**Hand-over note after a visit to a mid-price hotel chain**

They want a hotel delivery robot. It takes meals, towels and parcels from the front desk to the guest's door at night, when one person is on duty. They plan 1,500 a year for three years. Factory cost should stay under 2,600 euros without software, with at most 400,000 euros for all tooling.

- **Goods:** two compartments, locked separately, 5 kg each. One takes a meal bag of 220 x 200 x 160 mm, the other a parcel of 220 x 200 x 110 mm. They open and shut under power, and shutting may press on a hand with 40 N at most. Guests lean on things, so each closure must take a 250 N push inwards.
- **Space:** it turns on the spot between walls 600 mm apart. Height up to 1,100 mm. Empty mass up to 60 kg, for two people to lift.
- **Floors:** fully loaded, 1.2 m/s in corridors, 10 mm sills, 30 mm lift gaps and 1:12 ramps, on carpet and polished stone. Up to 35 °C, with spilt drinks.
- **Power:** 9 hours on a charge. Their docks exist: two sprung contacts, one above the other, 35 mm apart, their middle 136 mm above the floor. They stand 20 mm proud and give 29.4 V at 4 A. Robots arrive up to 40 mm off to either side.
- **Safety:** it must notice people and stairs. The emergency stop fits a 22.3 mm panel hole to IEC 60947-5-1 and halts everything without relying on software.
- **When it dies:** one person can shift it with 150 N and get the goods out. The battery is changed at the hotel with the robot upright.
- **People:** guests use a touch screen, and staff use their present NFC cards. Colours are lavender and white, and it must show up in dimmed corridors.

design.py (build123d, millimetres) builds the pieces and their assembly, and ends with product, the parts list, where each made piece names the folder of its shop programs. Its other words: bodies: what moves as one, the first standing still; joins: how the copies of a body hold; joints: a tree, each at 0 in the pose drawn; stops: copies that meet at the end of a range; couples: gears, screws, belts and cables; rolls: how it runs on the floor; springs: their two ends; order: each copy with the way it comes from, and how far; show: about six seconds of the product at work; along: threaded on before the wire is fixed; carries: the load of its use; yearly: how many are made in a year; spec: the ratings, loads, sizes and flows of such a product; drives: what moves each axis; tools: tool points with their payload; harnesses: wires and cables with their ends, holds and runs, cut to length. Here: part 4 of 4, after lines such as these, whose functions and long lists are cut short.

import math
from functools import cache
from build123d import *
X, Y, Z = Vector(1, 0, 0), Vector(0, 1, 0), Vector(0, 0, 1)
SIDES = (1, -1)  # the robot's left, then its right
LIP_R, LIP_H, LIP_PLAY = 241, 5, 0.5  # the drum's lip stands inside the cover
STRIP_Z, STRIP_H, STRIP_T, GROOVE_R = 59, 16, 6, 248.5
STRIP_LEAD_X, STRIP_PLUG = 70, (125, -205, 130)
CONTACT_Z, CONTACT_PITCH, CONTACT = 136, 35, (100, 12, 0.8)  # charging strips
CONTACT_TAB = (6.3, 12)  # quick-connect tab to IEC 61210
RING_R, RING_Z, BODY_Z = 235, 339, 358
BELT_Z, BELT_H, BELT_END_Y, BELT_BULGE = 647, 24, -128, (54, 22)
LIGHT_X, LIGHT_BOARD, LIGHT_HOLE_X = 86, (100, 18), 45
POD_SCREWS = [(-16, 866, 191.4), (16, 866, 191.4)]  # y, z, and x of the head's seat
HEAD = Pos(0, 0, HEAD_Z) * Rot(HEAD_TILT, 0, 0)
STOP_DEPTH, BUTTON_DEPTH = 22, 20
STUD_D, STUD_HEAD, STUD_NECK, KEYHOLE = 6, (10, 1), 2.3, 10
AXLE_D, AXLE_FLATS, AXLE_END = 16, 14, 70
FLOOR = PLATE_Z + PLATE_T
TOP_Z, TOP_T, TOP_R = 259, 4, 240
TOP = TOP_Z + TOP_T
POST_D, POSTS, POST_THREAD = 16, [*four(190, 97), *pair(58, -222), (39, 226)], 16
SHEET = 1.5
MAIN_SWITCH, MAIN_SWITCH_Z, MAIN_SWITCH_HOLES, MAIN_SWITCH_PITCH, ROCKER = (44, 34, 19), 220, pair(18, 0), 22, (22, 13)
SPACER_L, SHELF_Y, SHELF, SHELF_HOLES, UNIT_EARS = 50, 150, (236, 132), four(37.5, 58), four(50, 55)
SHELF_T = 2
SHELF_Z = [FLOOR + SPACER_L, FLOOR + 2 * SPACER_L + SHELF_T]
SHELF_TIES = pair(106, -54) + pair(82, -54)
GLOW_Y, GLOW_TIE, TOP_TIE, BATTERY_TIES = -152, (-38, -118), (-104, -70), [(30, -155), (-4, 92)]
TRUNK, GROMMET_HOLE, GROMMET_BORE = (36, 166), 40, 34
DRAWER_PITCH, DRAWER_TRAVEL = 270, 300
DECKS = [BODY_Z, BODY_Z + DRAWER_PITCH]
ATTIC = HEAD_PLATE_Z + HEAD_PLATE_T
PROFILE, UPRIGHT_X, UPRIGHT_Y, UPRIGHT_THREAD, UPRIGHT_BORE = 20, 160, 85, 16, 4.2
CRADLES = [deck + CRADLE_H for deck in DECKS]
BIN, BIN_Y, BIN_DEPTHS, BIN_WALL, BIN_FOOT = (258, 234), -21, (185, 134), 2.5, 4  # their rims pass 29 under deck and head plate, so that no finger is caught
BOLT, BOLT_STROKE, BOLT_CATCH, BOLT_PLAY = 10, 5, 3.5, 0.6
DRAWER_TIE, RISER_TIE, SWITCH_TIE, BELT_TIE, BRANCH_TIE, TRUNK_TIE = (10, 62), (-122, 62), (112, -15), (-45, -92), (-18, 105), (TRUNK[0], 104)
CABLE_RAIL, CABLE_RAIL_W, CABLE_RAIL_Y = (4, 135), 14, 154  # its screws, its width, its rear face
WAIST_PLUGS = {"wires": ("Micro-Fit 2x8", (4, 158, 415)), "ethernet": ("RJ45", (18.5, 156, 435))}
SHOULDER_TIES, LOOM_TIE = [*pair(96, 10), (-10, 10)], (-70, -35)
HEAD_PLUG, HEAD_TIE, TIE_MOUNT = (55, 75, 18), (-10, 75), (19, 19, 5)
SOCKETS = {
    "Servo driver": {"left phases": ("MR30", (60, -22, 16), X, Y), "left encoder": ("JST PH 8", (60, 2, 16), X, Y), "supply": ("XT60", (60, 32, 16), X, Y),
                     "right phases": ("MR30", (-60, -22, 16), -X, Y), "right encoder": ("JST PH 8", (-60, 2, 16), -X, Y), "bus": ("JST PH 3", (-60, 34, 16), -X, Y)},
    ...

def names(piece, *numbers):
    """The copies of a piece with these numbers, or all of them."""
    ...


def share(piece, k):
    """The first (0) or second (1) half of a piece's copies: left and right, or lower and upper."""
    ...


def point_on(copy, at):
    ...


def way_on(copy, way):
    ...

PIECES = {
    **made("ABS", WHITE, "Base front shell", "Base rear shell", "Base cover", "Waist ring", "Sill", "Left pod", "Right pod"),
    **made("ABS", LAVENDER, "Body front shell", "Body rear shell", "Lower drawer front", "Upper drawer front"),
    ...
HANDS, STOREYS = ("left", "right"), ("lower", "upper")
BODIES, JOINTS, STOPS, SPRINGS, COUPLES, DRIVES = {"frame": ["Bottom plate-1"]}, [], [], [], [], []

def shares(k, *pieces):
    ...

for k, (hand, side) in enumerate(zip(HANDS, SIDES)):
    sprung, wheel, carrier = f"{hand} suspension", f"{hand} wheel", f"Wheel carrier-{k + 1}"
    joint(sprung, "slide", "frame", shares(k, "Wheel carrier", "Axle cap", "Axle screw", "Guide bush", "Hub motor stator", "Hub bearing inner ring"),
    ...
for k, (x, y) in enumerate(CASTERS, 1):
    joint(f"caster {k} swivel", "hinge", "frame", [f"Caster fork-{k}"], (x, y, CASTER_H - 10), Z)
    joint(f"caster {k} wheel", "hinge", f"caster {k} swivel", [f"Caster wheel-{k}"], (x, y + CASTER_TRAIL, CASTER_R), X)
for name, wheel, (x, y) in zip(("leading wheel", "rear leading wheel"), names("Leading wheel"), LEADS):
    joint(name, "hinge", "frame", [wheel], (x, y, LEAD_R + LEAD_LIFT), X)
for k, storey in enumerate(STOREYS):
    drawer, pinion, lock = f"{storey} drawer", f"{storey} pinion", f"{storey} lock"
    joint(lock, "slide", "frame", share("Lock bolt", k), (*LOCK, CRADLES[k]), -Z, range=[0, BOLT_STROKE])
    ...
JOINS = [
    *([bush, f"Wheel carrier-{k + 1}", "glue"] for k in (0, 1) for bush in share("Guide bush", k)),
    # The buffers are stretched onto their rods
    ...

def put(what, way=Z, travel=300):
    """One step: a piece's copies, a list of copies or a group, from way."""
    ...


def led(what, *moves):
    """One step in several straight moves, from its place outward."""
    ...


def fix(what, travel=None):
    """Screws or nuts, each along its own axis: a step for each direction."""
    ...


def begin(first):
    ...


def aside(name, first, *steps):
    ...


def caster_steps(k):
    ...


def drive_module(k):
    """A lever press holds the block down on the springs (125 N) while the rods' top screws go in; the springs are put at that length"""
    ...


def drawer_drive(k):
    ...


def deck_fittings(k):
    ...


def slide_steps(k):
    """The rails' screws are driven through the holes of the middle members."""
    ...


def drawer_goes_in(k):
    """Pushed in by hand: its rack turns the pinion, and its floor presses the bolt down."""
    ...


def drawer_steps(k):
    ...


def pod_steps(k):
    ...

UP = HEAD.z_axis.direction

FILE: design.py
ORDER = [step for steps in (
    # the base
    begin("Bottom plate-1"), put(names("Standoff", 13, 14)), put(names("Light board", 3), -Z), fix(names("Light board screw", 5, 6)),
    *(put(shares(k, "Leading fork", "Leading wheel"), -Z) for k in (0, 1)), fix("Leading fork screw"),
    *(caster_steps(k) for k in range(1, 5)),
    fix("Bracket screw"), put("Cliff sensor"), fix("Cliff sensor screw"),
    drive_module(0), put("@left drive"), drive_module(1), put("@right drive"), fix("Rod foot screw"),
    aside("tray", "Battery tray-1"), put("@tray"), fix("Tray screw"),
    aside("guard", "Battery guard-1", put(names("Standoff", 1, 2, 3, 4), -Z), put("Battery pad", -Z), put("Router"), fix("Router screw")),
    put("@guard"), fix("Guard screw"), put("Power board"), fix("Power board screw"),
    aside("lower shelf", "Shelf-1"), aside("upper shelf", "Shelf-2"),
    put(names("Spacer", 1, 2, 3, 4)), put("@lower shelf"), put(names("Spacer", 5, 6, 7, 8)), put("Servo driver"), fix(share("Unit screw", 0)),
    put("@upper shelf"), fix("Shelf screw"), put("Navigation computer"), fix(share("Unit screw", 1)),
    put("Chassis post"), fix("Post foot screw"),
    # The bumper strips come straight and are rolled into their grooves
    aside("contacts", "Contact carrier-1", put("Charging strip", Y)),
    aside("base rear", "Base rear shell-1", put("@contacts", -Y), fix("Contact carrier screw"), put(names("Bumper strip", 2), Y)),
    put("@base rear", Y), fix(share("Base shell screw", 1)),
    aside("lidar", "Lidar mount-1", put("Lidar"), fix("Lidar screw")),
    aside("top plate", "Top plate-1", put("Plate grommet"), put(names("Spacer", 9, 10, 11)), put("Waist post"), fix("Waist foot screw"),
          put("@lidar"), fix("Mount screw"), put("Fan"), fix("Fan screw"),
          put(names("Range sensor", 2), Y), fix(share("Range sensor screw", 1)), put("Main switch", -Y, 40), fix("Main switch screw")),
    put("@top plate"), fix("Post top screw"), fix("Block screw"), put("Base cover"), put("Slit liner"), fix("Cover screw"),
    # the upper frame
    drawer_drive(0), drawer_drive(1),
    aside("middle deck", "Middle deck-1", put(names("Standoff", 5, 6, 7, 8), -Z), put(names("Standoff", 9, 10, 11, 12), Y, 40),
          put(names("Light board", 1, 2), -Y), fix(names("Light board screw", 1, 2, 3, 4)), put(names("Range sensor", 1), -Y), fix(share("Range sensor screw", 0)),
          put("Drawer board"), fix("Drawer board screw"), deck_fittings(1)),
    aside("head plate", "Head plate-1", put("Depth camera", -Y), fix("Depth camera screw"), put("Speaker", Y), fix("Speaker screw")),
    aside("upper frame", "Lower deck-1", put("Deck grommet"), deck_fittings(0), put("Upright", Z, 100), fix(share("Upright screw", 0)),
          put("Waist ring", -Z), fix("Ring screw"), put("Sill")),
    put("@upper frame"), fix("Waist top screw"),
    put(names("Slot nut", 1, 2, 3, 4), Z, 500), slide_steps(0),
    put(names("Slot nut", 5, 6, 7, 8)), put("@middle deck"), fix("Deck screw"),
    put(names("Slot nut", 9, 10, 11, 12)), slide_steps(1),
    led(["Cable rail-1"], Z * 10, Y * 100), fix(share("Cable rail screw", 0)),
    put("@head plate"), fix(share("Cable rail screw", 1)), fix(share("Upright screw", 1)),
    *(led([f"{storey.title()} bay floor-1"], Z * 45, -Y * 400) for storey in STOREYS), led(names("Bay floor screw"), Z * 56, -Y * 300),
    # shells, pods, head and drawers
    aside("front shell", "Body front shell-1", put("Belt lens", -Y), put("Buckle window", -Y), put("Camera window", -Y)),
    put("@front shell", -Y, 500), fix("Front shell screw"), fix(share("Shell lug screw", 0)),
    put("Body rear shell", Y), fix("Rear shell screw"), fix(share("Shell lug screw", 1)),
    pod_steps(0), put("@left pod", X), pod_steps(1), put("@right pod", -X),
    *(led(share("Pod screw", k), -X * side * 20, Z * 150) for k, side in enumerate(SIDES)),
    *(aside(f"{hand} head bracket", bracket) + put(f"@{hand} head bracket") for hand, bracket in zip(HANDS, names("Head bracket"))), fix("Head foot screw"),
    aside("screen", "Touchscreen-1", put("Screen gasket", UP)), aside("reader", "Card reader-1", put("Reader gasket", UP)),
    aside("head", "Head cap-1", put("Head rim", -UP), put("Tie mount", -UP), *(fix(piece, 100) for piece in ("Stop button", "Stop button nut", "Push button", "Release button", "Button nut")),
          put("@screen", -UP), put("@reader", -UP), put("Microphone array", -UP), fix("Head unit screw"), put("Head stud", -UP), fix("Head cap screw")),
    led(["@head"], HEAD.y_axis.direction * -KEYHOLE, UP * 300), fix("Head screw"),
    drawer_steps(0), drawer_goes_in(0), drawer_steps(1), drawer_goes_in(1),
    # The battery comes last, with the robot on its wheels, so that nothing is live before. The front shell goes on low, and is lifted until its lip stands in the cover.
    put("Battery", -Y, 400), fix("Battery screw"),
    aside("base front", "Base front shell-1", put(names("Bumper strip", 1), -Y)),
    led(["@base front"], -Z * (LIP_H + 1), -Y * 300), fix(share("Base shell screw", 0)),
) for step in steps]


# ---------------------------------------------------------------- wiring
# Rails
#   25.2 V (29.4 when full), 20 A: battery, main switch, fuse F1, stop relays K1 and K2 in series, servo driver, both hub motors (6 A each, 15 A at peak).
#     K1 closes first; relay K3 charges the driver through 10 ohms and the resettable fuse F5; K2 follows within 3 V, and K3 opens again.
#   25.2 V, 3 A: relay K2, fuse F4, trunk, the drawer board's bridges, both drawer motors (limited to 0.65 A or 65 N in opening, 0.25 A or 25 N in shutting).
#   25.2 V, 0.7 A: fuse F2, both wheel brakes. Their springs apply them; two switches in series on the power board lift them.
#   29.4 V, 4 A in: charging strips, fuse F3, diodes D1 and D6, battery.
#   12 V, 2 of 3 A: fuse F2, converter U1, navigation computer (and through it lidar, fan and router), both boards' logic, lights, drawer locks, end switches and the relays' coils.
#   12 V, 1.6 of 3 A: fuse F2, converter U2, touchscreen (and through it cameras, reader, microphones and speakers). The power button starts both converters.
#   5 V, 0.1 A and 3.3 V: regulators on the boards, for the controllers, the range sensor and the drawers' encoders.
# Signals
#   Wheel encoders and Hall sensors reach the servo driver in the motor leads. The cliff sensors and the rear range sensor reach the navigation computer.
#   Drawer encoders, the locks' door sensors and the end switches reach the drawer board, which unlocks one drawer at a time, reads the motors' current,
#     and backs a drawer off when that rises. It also reads the buckle's range sensor, and calls for a stop over CAN when the floor ahead is missing.
#   CAN joins computer, servo driver, power board and drawer board; Ethernet joins computer and touchscreen.
#   The power board's supervisor reads both stop channels, the release key, the volts behind each relay, on the brakes and on the charging strips, both bumper
#     strips, and the battery's gauge and thermistor. It drops the relays and the brakes when a strip is pressed or cut, a contact has stuck, or the computer's CAN heartbeat fails.
#   The stop button's first contact feeds K1 and holds the brakes off, its second feeds K2 and K3: each cuts all four drives without any software.
#   The release key stands in for the first contact at the brakes only. The supervisor's own switch stays in series: it follows the key only at a standstill,
#     and doesn't drive while the key reads on.
COMPUTER_FEED = ["+12V", "GND", "CANH", "CANL", "GND"]
DRAWER_WIRES = [("+24V", 1), ("GND", 1.6), ("+12V", 0.6), ("CANH", 0.05), ("CANL", 0.05)]  # net, amps
HEAD_WIRES = {"screen.1": ("+12V_HEAD", 1.6), "screen.2": ("GND", 1.6), "stop.1": ("+12V", 0.1), "stop.2": ("STOP1", 0.1), "stop.3": ("+12V", 0.1), "stop.4": ("STOP2", 0.1),
              "on.1": ("ON", 0.01), "on.2": ("GND", 0.01), "release.1": ("RELEASE", 0.01), "release.2": ("+12V", 0.01)}
TRUNK_WIRES = [(net, f"{end}.{k}", amps) for end, some in (("drawers", DRAWER_WIRES), ("cap", HEAD_WIRES.values())) for k, (net, amps) in enumerate(some, 1)]
BATTERY_DATA, BRAKE_FEED = ["GND", "NTC", "SDA", "SCL"], ["VAUX", "BRAKE"]
RANGER_LINK = ["+5V", "GND", "TX", "RX"]
USB = ["+5V", "D-", "D+", "GND"]
ENCODER = ["+5V", "GND", "A", "B", "HALL_U", "HALL_V", "HALL_W", "TEMP"]
COMPUTER, DRIVER, SCREEN = "Navigation computer-1", "Servo driver-1", "Touchscreen-1"

# The free lengths of each harness, run by run.
CUT_LENGTHS = {
    "Battery lead": [135, 110, 260, 90],
    "Battery data": [135],
    "Floor light": [200, 65],
    "Left motor lead": [130, 57, 85, 200],
    "Right motor lead": [130, 57, 85, 200],
    "Drive supply": [155, 180],
    "Computer feed": [175],
    "Driver bus": [170],
    "Router link": [80, 110],
    "Front cliff sensors": [75, 270, 225, 160, 210, 100, 110, 135, 125],
    "Rear cliff sensors": [215, 90, 170],
    "Charging leads": [240, 145, 70, 75],
    "Front bumper tail": [95],
    "Front bumper lead": [260, 150],
    "Rear bumper tail": [95],
    "Rear bumper lead": [260, 205],
    "Lidar link": [165, 245],
    "Fan lead": [185],
    "Rear range link": [150],
    "Base trunk": [165, 140, 85, 225, 85],
    "Body trunk": [73, 115, 115, 110, 105, 135, 435, 100, 70, 385],
    "Head loom": [60, 105, 150, 150, 150],
    "Lower drawer": [95, 85, 100, 100, 70, 140, 100, 115, 155, 115],
    "Upper drawer": [95, 145, 100, 115, 155, 115],
    "Belt": [50, 80, 105],
    "Shoulder loom": [370, 85, 108, 215, 175, 60, 215, 175, 235],
    "Reader link": [100],
    "Microphone link": [90],
}


def drawer_nets(side):
    """Motor with encoder, lock, end switch."""
    return [f"{side}_M1", f"{side}_M2", "+3V3", "GND", f"{side}_A", f"{side}_B", "+12V", "GND", f"{side}_SHUT", f"{side}_LOCK", "+12V", "GND", f"{side}_OPEN"]


def port(copy, name, **more):
    plug, at, out, row = SOCKETS[copy.rpartition("-")[0]][name]
    return {"on": copy, "by": plug, "at": point_on(copy, at), "out": way_on(copy, out), "row": way_on(copy, row), **more}


def header(board, reference, **more):
    return {"board": board, "ref": reference, **more}


def tail(copy, by, at, out, **more):
    return {"on": copy, "by": by, "at": point_on(copy, at), "out": way_on(copy, out), **more}


def tie(copy, at, along):
    return {"tie": copy, "at": list(at), "along": list(along)}


def shelf_tie(k, spot, lift):
    x, y = SHELF_TIES[spot]
    return tie(f"Shelf-{k + 1}", (x, SHELF_Y + y, SHELF_Z[k] + SHELF_T + lift), Y)


def post_tie(k, z, along):
    spot = Vector(*POSTS[k - 1])
    return tie(f"Chassis post-{k}", spot - spot.normalized() * (POST_D / 2 + 2.5) + Z * z, along)


def rail_tie(z):
    return tie("Cable rail-1", (CABLE_RAIL[0], CABLE_RAIL_Y + 5, z), Z)


def riser_tie(z):
    return tie("Upright-4", (-UPRIGHT_X, UPRIGHT_Y - PROFILE / 2 - 3, z), -Z)


def breakout(at, along):
    return {"at": list(at), "along": list(along)}


def colour(net, k):
    return "black" if net == "GND" else "red" if net[0] == "+" or net in ("BAT", "VDRIVE", "VAUX", "DOCK") else ("yellow", "green", "blue", "white", "orange", "violet")[k % 6]


def wires(nets, start, end, size, amps=0.1, first=1):
    """Pin for pin, from the pin first of one end to pin 1 of the other."""
    return [[net, f"{start}.{first + k}", f"{end}.{k + 1}", f"{size} {colour(net, k)}", amps] for k, net in enumerate(nets)]


def harness(name, after, ends, runs, holds=None, cover=None, covered=1, **conductors):
    """Each run lists its ends and holds, and the points that it is led through. The first runs are covered."""
    lengths, laid = iter(CUT_LENGTHS.get(name, ())), []
    for run in runs:
        via = [item for stop in run[:-1] for item in ([stop, next(lengths, 0)] if isinstance(stop, str) else [list(stop)])] + [run[-1]]
        laid.append({"via": via, "cover": cover} if cover and len(laid) < covered else via)
    return {"name": name, "after": after, "ends": ends, "holds": holds or {}, "runs": laid, **conductors}


def lead(name, after, start, end, nets, size, amps, *way, holds=None, cover="twisted"):
    return harness(name, after, {"a": start, "b": end}, [["a", *way, "b"]], holds, cover, wires=wires(nets, "a", "b", size, amps))


def usb_lead(name, start, socket, *way):
    return lead(name, "Head unit screw-1", start, port(SCREEN, socket), USB, "AWG28", 0.4, *way)


def cliff_harness(end, numbers, runs, holds):
    return harness(f"{end.title()} cliff sensors", "Post foot screw-1",
                   {"computer": port(COMPUTER, f"{end} cliffs"), **{f"sensor{n}": port(f"Cliff sensor-{n}", "link", keyed="by length") for n in numbers}}, runs, holds, "braid",
                   wires=[wire for k, n in enumerate(numbers) for wire in wires(["+5V", "GND", f"CLIFF{n}"], "computer", f"sensor{n}", "AWG26", 0.03, 3 * k + 1)])


def shoulder_loom():
    """Gathers the three cameras and both speakers into one plug. Its loop, like the trunk's, lets the head be laid beside the body with its underside in view."""
    ends, runs = {"depth": port("Depth camera-1", "usb")}, []
    holds = {"root": tie("Head plate-1", (*LOOM_TIE, ATTIC + 3.5), -Y), "middle": tie("Head plate-1", (*SHOULDER_TIES[2], ATTIC + 2.5), X)}
    for k, (hand, side) in enumerate(zip(HANDS, SIDES)):
        ends |= {f"{hand} camera": port(f"Pod camera-{k + 1}", "usb", keyed="by length"), f"{hand} speaker": port(f"Speaker-{k + 1}", "link", keyed="by length")}
        holds[hand] = tie("Head plate-1", (*SHOULDER_TIES[k], ATTIC + 2.5), X * side)
        runs += [["root", *["middle"] * (side > 0), hand, (side * 160, 0, 862), (side * 193, 0, POD_SCREWS[0][1]), (side * 212, -8, 850), f"{hand} camera"],
                 [hand, (side * 122, 35, 855), (side * 98, 95, 872), f"{hand} speaker"]]
    conductors = []
    for end in ends:
        nets, amps = (["SPK+", "SPK-"], 0.6) if "speaker" in end else (USB, 0.4)
        own = [net if net in ("+5V", "GND") else f"{end.split()[0].upper()}_{net}" for net in nets]
        conductors += wires(own, "screen", end, "AWG28", amps, len(conductors) + 1)
    return harness("Shoulder loom", "Speaker screw-1", {"screen": port(SCREEN, "shoulders"), **ends},
                   [["screen", (-45, 45, 920), (-25, 50, 892), (-15, 0, 872), (-15, -80, 860), (-45, -112, 855), "root"], *runs, ["left", (122, -20, 853), (80, -140, 860), "depth"]],
                   holds, "twisted", len(runs) + 2, wires=conductors)


def head_plug(way, other):
    return tail("Head cap-1", "Micro-Fit 2x5", HEAD_PLUG, way, mates=f"{other}.cap")


def motor_lead(k):
    hand, side = HANDS[k], SIDES[k]
    return harness(f"{hand.title()} motor lead", "Unit screw-1",
                   {"motor": tail(f"Hub motor stator-{k + 1}", "lead", (0, 0, -AXLE_END), -Z), "phases": port(DRIVER, f"{hand} phases"),
                    "encoder": port(DRIVER, f"{hand} encoder"), "brake": header("Power board-1", f"J{8 + k}", keyed="either socket serves")},
                   [["motor", (side * 88, 22, 92), (side * 98, 62, 110), "tie"], ["tie", "phases"], ["tie", "encoder"],
                    ["tie", (side * 112, 116, 128), (side * 112, 100, 146), (side * 104, 66, 156), (side * 92, 26, 204), "brake"]],
                   {"tie": shelf_tie(0, k, 4.5)}, "sleeve",
                   wires=wires(["U", "V", "W"], "motor", "phases", "AWG16 silicone", 6.5) + wires(BRAKE_FEED, "motor", "brake", "AWG22 PTFE", 0.35, 4 + len(ENCODER)),
                   cables=[{"kind": "8x0.08 screened robot cable", "d": 3.6, "from": "motor", "to": "encoder",
                            "cores": [[net, str(n + 4), str(n + 1), colour(net, n), 0.05] for n, net in enumerate(ENCODER)]}])


def drawer_harness(k, after, plug, runs, holds, ends=None, more=()):
    deck, z, nets = ("Lower deck-1", "Middle deck-1")[k], DECKS[k], drawer_nets("LU"[k])
    return harness(f"{STOREYS[k].title()} drawer", after,
                   {"board": header("Drawer board-1", plug), "motor": port(f"Drawer gearmotor-{k + 1}", "link"),
                    "lock": port(f"Drawer lock-{k + 1}", "link"), "open": port(f"End switch-{k + 1}", "link"), **(ends or {})},
                   [*runs, ["tie", (37, 40, z + 12), "motor"], ["tie", (80, 76, z + 8), "lock"], ["tie", (90, 40, z + 6), "side", "open"]],
                   {"tie": tie(deck, (*DRAWER_TIE, z + 3.5), X), "side": tie(deck, (*SWITCH_TIE, z + 3), -Y), **holds}, "braid", len(runs) + 3,
                   wires=wires(nets[:6], "board", "motor", "AWG26", 0.5) + wires(nets[6:10], "board", "lock", "AWG26", 0.35, 7)
                   + wires(nets[10:], "board", "open", "AWG26", 0.02, 11) + list(more))


def bumper_leads(k):
    """The strip's own tail ends in a plug pair on its shell. The lead's loop lets the shell come 130 mm off before it is unplugged."""
    end, side = ("front", "rear")[k], SIDES[k]
    pigtail, onward, shell, nets = f"{end.title()} bumper tail", f"{end.title()} bumper lead", f"Base {end} shell-1", [f"BUMPER{k + 1}", "GND"]
    strip = tail(f"Bumper strip-{k + 1}", "lead", (STRIP_LEAD_X, 1.4 - math.sqrt(GROOVE_R ** 2 - STRIP_LEAD_X ** 2), STRIP_H / 2), Y)
    return [lead(pigtail, f"Bumper strip-{k + 1}", strip, tail(shell, "JST SM 2", STRIP_PLUG, -Z, mates=f"{onward}.a"), nets, "AWG26", 0.01, (side * 95, -side * 216, 84)),
            lead(onward, "@base rear", tail(shell, "JST SM 2", STRIP_PLUG, Z, mates=f"{pigtail}.b"), header("Power board-1", ("J7", "J10")[k], keyed="by length"), nets, "AWG26", 0.01,
                 (side * 95, -side * 195, 215), (side * 130, -side * 140, 160), "post", *[(-105, 85, 228)] * k, holds={"post": post_tie((1, 4)[k], 205, Z)})]


def waist_plugs(way, other):
    """The trunk parts above the lower deck, where a hand reaches it with the lower drawer out."""
    return {end: {"on": "Cable rail-1", "by": plug, "at": list(at), "out": list(way), "row": list(X), "mates": f"{other}.{end}", "after": "Upright screw-5"}
            for end, (plug, at) in WAIST_PLUGS.items()}


def button(copy, depth):
    return tail(copy, "spade 2.8", (0, 0, -depth), -Z, pitch=5, row=[1, 0, 0])


HARNESSES = [
    harness("Battery lead", "@top plate",
            {"pack": port("Battery-1", "power", after="Battery screw-1"), "board": header("Power board-1", "J1", keyed="the drives' socket has the other gender"),
             "switch": tail("Main switch-1", "spade 6.3", (0, -MAIN_SWITCH[1] - CONTACT_TAB[1], 0), -Y, pitch=MAIN_SWITCH_PITCH, row=list(X))},
            [["pack", (30, -180, 225), "front", "board"], ["front", (14, -30, 250), "rear", "switch"]],
            {name: tie("Top plate-1", (*spot, TOP_Z - 5.5), Y) for name, spot in zip(("front", "rear"), BATTERY_TIES)},
            wires=[["GND", "pack.1", "board.1", "AWG12 silicone black", 15], ["PACK", "pack.2", "switch.1", "AWG12 silicone red", 15], ["BAT", "switch.2", "board.2", "AWG12 silicone red", 15]]),
    lead("Battery data", "Power board screw-1", port("Battery-1", "data", after="Battery screw-1"), header("Power board-1", "J11", keyed="marked sleeves"), BATTERY_DATA, "AWG26", 0.01, (0, -120, 212)),
    lead("Floor light", "Power board screw-1", header("Power board-1", "J6", keyed="it works either way round"), header("Light board-3", "J1", after="Light board screw-5"),
         ["+12V", "GND>LIGHT"], "AWG24", 0.03, (-54, -94, 198), (-66, -110, 165), (-66, -117, 85), "tie", (-8, -130, 68),
         holds={"tie": {**tie("Bottom plate-1", (*GLOW_TIE, FLOOR + 2), X), "after": "Light board screw-5"}}),
    motor_lead(0),
    motor_lead(1),
    lead("Drive supply", "Unit screw-1", header("Power board-1", "J2"), port(DRIVER, "supply"), ["GND", "VDRIVE"], "AWG12 silicone", 13,
         (78, 36, 228), "tie", (128, 130, 172), (144, 160, 152), (116, 182, 128), holds={"tie": shelf_tie(1, 0, 5.5)}, cover=None),
    lead("Computer feed", "Unit screw-5", header("Power board-1", "J4"), port(COMPUTER, "supply"), COMPUTER_FEED, "AWG22", 1.6, (30, 36, 214), (70, 76, 207), (86, 105, 192)),
    lead("Driver bus", "Unit screw-5", port(COMPUTER, "bus"), port(DRIVER, "bus"), ["CANH", "CANL", "GND"], "AWG26", 0.05, (-122, 186, 168), (-122, 184, 134)),
    harness("Router link", "Unit screw-5", {"a": port("Router-1", "usb"), "b": port(COMPUTER, "router")}, [["a", "tie", (100, 160, 170), "b"]], {"tie": shelf_tie(1, 2, 2)},
            cables=[{"kind": "USB cable", "d": 3, "from": "a", "to": "b", "amps": 0.6}]),
    # It arches over the way that the battery takes.
    cliff_harness("front", (1, 2, 3, 4),
                  [["computer", (-92, 132, 170), "shelf", (-100, -10, 165), (-125, -80, 185), "right", (-165, -115, 125), (-95, -185, 135), "front right",
                    (0, -208, 225), "front left", (95, -185, 160), (160, -115, 178), "left", "sensor3"],
                   ["right", (-185, -70, 110), "sensor4"], ["front right", (-72, -214, 130), "sensor2"], ["front left", (72, -214, 130), "sensor1"]],
                  {"shelf": shelf_tie(1, 3, 3), "right": post_tie(3, 150, -Z), "front right": post_tie(6, 185, Z), "front left": post_tie(5, 185, -Z), "left": post_tie(1, 150, -Z)}),
    cliff_harness("rear", (5, 6), [["computer", (-92, 185, 178), (-60, 220, 182), (0, 220, 170), "post", "sensor5"], ["computer", (-112, 185, 172), (-104, 212, 125), "sensor6"]],
                  {"post": post_tie(7, 135, -Z)}),
    harness("Charging leads", "@base rear",
            {"board": header("Power board-1", "J3"), **{end: tail(f"Charging strip-{k}", "spade 6.3", (CONTACT[2] / 2 - CONTACT[0] / 2, 0, -CONTACT_TAB[1]), -Z)
                                                        for k, end in ((1, "plus"), (2, "minus"))}},
            [["board", (-55, -62, 222), (-108, 10, 186), "tie", (-140, 170, 155), "fork"], ["fork", "plus"], ["fork", "minus"]],
            {"tie": shelf_tie(1, 1, 3), "fork": breakout((-105, 202, CONTACT_Z), X)}, "twisted",
            wires=[["DOCK", "board.2", "plus.1", "AWG18 silicone red", 4], ["GND", "board.1", "minus.1", "AWG18 silicone black", 4]]),
    *bumper_leads(0),
    *bumper_leads(1),
    lead("Lidar link", "@top plate", port("Lidar-1", "link"), port(COMPUTER, "lidar"), ["+12V", "GND", "TX", "RX"], "AWG24", 0.3,
         (-60, -135, 275), "tie", (-80, -10, 268), (-75, 50, 232), (-88, 105, 200), holds={"tie": tie("Top plate-1", (*TOP_TIE, TOP + 2), Y)}),
    lead("Fan lead", "@top plate", tail("Fan-1", "lead", (-12, -30, 12), -Y), port(COMPUTER, "fan"), ["+12V", "GND"], "AWG26", 0.1, (-58, 60, 262), (-62, 90, 235), (-84, 145, 205)),
    lead("Rear range link", "@top plate", port("Range sensor-2", "link"), port(COMPUTER, "astern"), RANGER_LINK, "AWG26", 0.1, (-20, 195, 244), (-70, 184, 228), (-84, 184, 208)),
    harness("Base trunk", "@top plate", {"power": header("Power board-1", "J5"), "computer": port(COMPUTER, "head", after="Unit screw-5"), **waist_plugs(-Z, "Body trunk")},
            [["base", (TRUNK[0], 140, 236), (*TRUNK, TOP), "fork"], ["power", (12, 45, 232), "base"], ["fork", "wires"],
             ["computer", (118, 120, 215), (75, 62, 238), "base"], ["fork", "ethernet"]],
            {"base": tie("Top plate-1", (*TRUNK_TIE, TOP_Z - 5), Y), "fork": breakout((*TRUNK, RING_Z), Z)}, "braid", 2,
            wires=[[net, f"power.{k}", f"wires.{k}", f"AWG22 {colour(net, k)}", amps] for k, (net, _, amps) in enumerate(TRUNK_WIRES, 1)],
            cables=[{"kind": "Cat6 slim patch cable", "d": 3.6, "from": "computer", "to": "ethernet"}]),
    shoulder_loom(),
    harness("Body trunk", "Upright screw-5",
            {**waist_plugs(Z, "Base trunk"), "drawers": header("Drawer board-1", "J1"), "cap": head_plug(X, "Head loom"), "network": port(SCREEN, "base")},
            [["hip", "waist", "chest", "neck", (20, 145, 862), "head"], ["waist", (-14, 150, 636), "deck", "drawers"],
             ["head", (20, 30, 865), (22, -45, 865), (60, -75, 862), (98, -40, 866), (102, 25, 885), (100, 62, 918), "cap"], ["wires", "hip"], ["ethernet", "hip"],
             ["head", (38, 30, 868), (40, -30, 870), (62, -52, 871), (84, -25, 874), (84, 30, 890), (58, 60, 910), "network"]],
            {"hip": rail_tie(520), "waist": rail_tie(590), "chest": rail_tie(700), "neck": rail_tie(810),
             "deck": tie("Middle deck-1", (*BRANCH_TIE, DECKS[1] + 3), -Y), "head": tie("Head plate-1", (*TRUNK_TIE, ATTIC + 4.5), -Y)}, "braid", 4,
            wires=[[net, f"wires.{k}", to, f"AWG22 {colour(net, k)}", amps] for k, (net, to, amps) in enumerate(TRUNK_WIRES, 1)],
            cables=[{"kind": "Cat6 slim patch cable", "d": 3.6, "from": "ethernet", "to": "network"}]),

    harness("Head loom", "Head unit screw-1",
            {"cap": head_plug(-X, "Body trunk"), "screen": port(SCREEN, "supply"),
             "stop": button("Stop button-1", STOP_DEPTH), "on": button("Push button-1", BUTTON_DEPTH), "release": button("Release button-1", BUTTON_DEPTH)},
            [["cap", "mount", (-35, 55, 930), "screen"], ["mount", (-38, 95, 915), (-8, 135, 884), "stop"], ["mount", (25, 100, 915), (42, 135, 886), "on"], ["mount", (-50, 95, 920), (-48, 135, 886), "release"]],
            {"mount": tie("Tie mount-1", point_on("Tie mount-1", (0, 0, TIE_MOUNT[2] + 3.5)), -X)},
            wires=[[net, f"cap.{k}", to, f"AWG22 {colour(net, k + len(DRAWER_WIRES))}", amps] for k, (to, (net, amps)) in enumerate(HEAD_WIRES.items(), 1)]),
    drawer_harness(0, "Deck screw-1", "J2",
                   [["board", (-85, 45, DECKS[1] + 25), "upper", "high", "middle", "low", "lower", "tie"]],
                   {"upper": tie("Middle deck-1", (*RISER_TIE, DECKS[1] + 3.5), -X), "lower": tie("Lower deck-1", (*RISER_TIE, BODY_Z + 3.5), X),
                    "high": riser_tie(590), "middle": riser_tie(495), "low": riser_tie(400)}),
    drawer_harness(1, "Deck screw-1", "J3", [["board", (-30, 45, DECKS[1] + 25), "tie"], ["side", (96, -60, DECKS[1] + 8), (LIGHT_X, -105, BELT_Z), "light"]],
                   {}, {"light": header("Light board-1", "J1")}, wires(["+12V", "LIGHT"], "board", "light", "AWG26", 0.03, 14)),
    harness("Belt", "Deck screw-1", {"board": header("Drawer board-1", "J4"), "light": header("Light board-2", "J1"), "sensor": port("Range sensor-1", "link")},
            [["board", "tie"], ["tie", "light"], ["tie", "sensor"]], {"tie": tie("Middle deck-1", (*BELT_TIE, DECKS[1] + 2.5), -Y)},
            wires=wires(["+12V", "LIGHT"], "board", "light", "AWG26", 0.03) + wires(RANGER_LINK, "board", "sensor", "AWG26", 0.1, 3)),
    usb_lead("Reader link", port("Card reader-1", "usb"), "reader", (118, -46, 876)),
    usb_lead("Microphone link", port("Microphone array-1", "usb"), "microphones", (-56, -110, 876)),
]


def hand_over(storey):
    lock, drawer = f"{storey} lock", f"{storey} drawer"
    return [{"move": move, "seconds": seconds} for move, seconds in (({lock: BOLT_STROKE}, 0.2), ({drawer: DRAWER_TRAVEL}, 3), ({drawer: 0}, 3), ({lock: 0}, 0.2))]


product = {
    "name": "Hotel delivery robot",
    "yearly": 1500,
    "pieces": PIECES,
    "bodies": BODIES,
    "joins": JOINS,
    "joints": JOINTS,
    "stops": STOPS,
    "springs": SPRINGS,
    "couples": COUPLES,
    "drives": DRIVES,
    "rolls": {"along": [0, -1, 0], "wheels": [["left wheel", "Tyre-1"], ["right wheel", "Tyre-2"], *([f"caster {k} wheel", f"Caster wheel-{k}"] for k in range(1, 5))]},
    "tools": [{"on": f"{storey.title()} bin-1", "at": [0, BIN_Y, floor + SHEET + BIN_FOOT + BIN_WALL], "payload_kg": 5} for storey, floor in zip(STOREYS, CRADLES)],
    "carries": [{"on": [f"{storey.title()} bin-1"], "newtons": 50} for storey in STOREYS],
    "harnesses": HARNESSES,
    "order": ORDER,
    "show": [{"light": True, "seconds": 0.3}, {"move": {"roll": 600, "left suspension": 0, "right suspension": 0}, "seconds": 2}, *hand_over("upper"), *hand_over("lower"), {"move": {"roll": 400}, "seconds": 2}],
    "spec": {"grams": 48000, "size": [509, 509, 950], "volts": 25.2, "watts": 55, "run_hours": 9,
             "loads": [{"on": f"{storey.title()} drawer front-1", "newtons": 250, "way": [0, 1, 0]} for storey in STOREYS]},
}
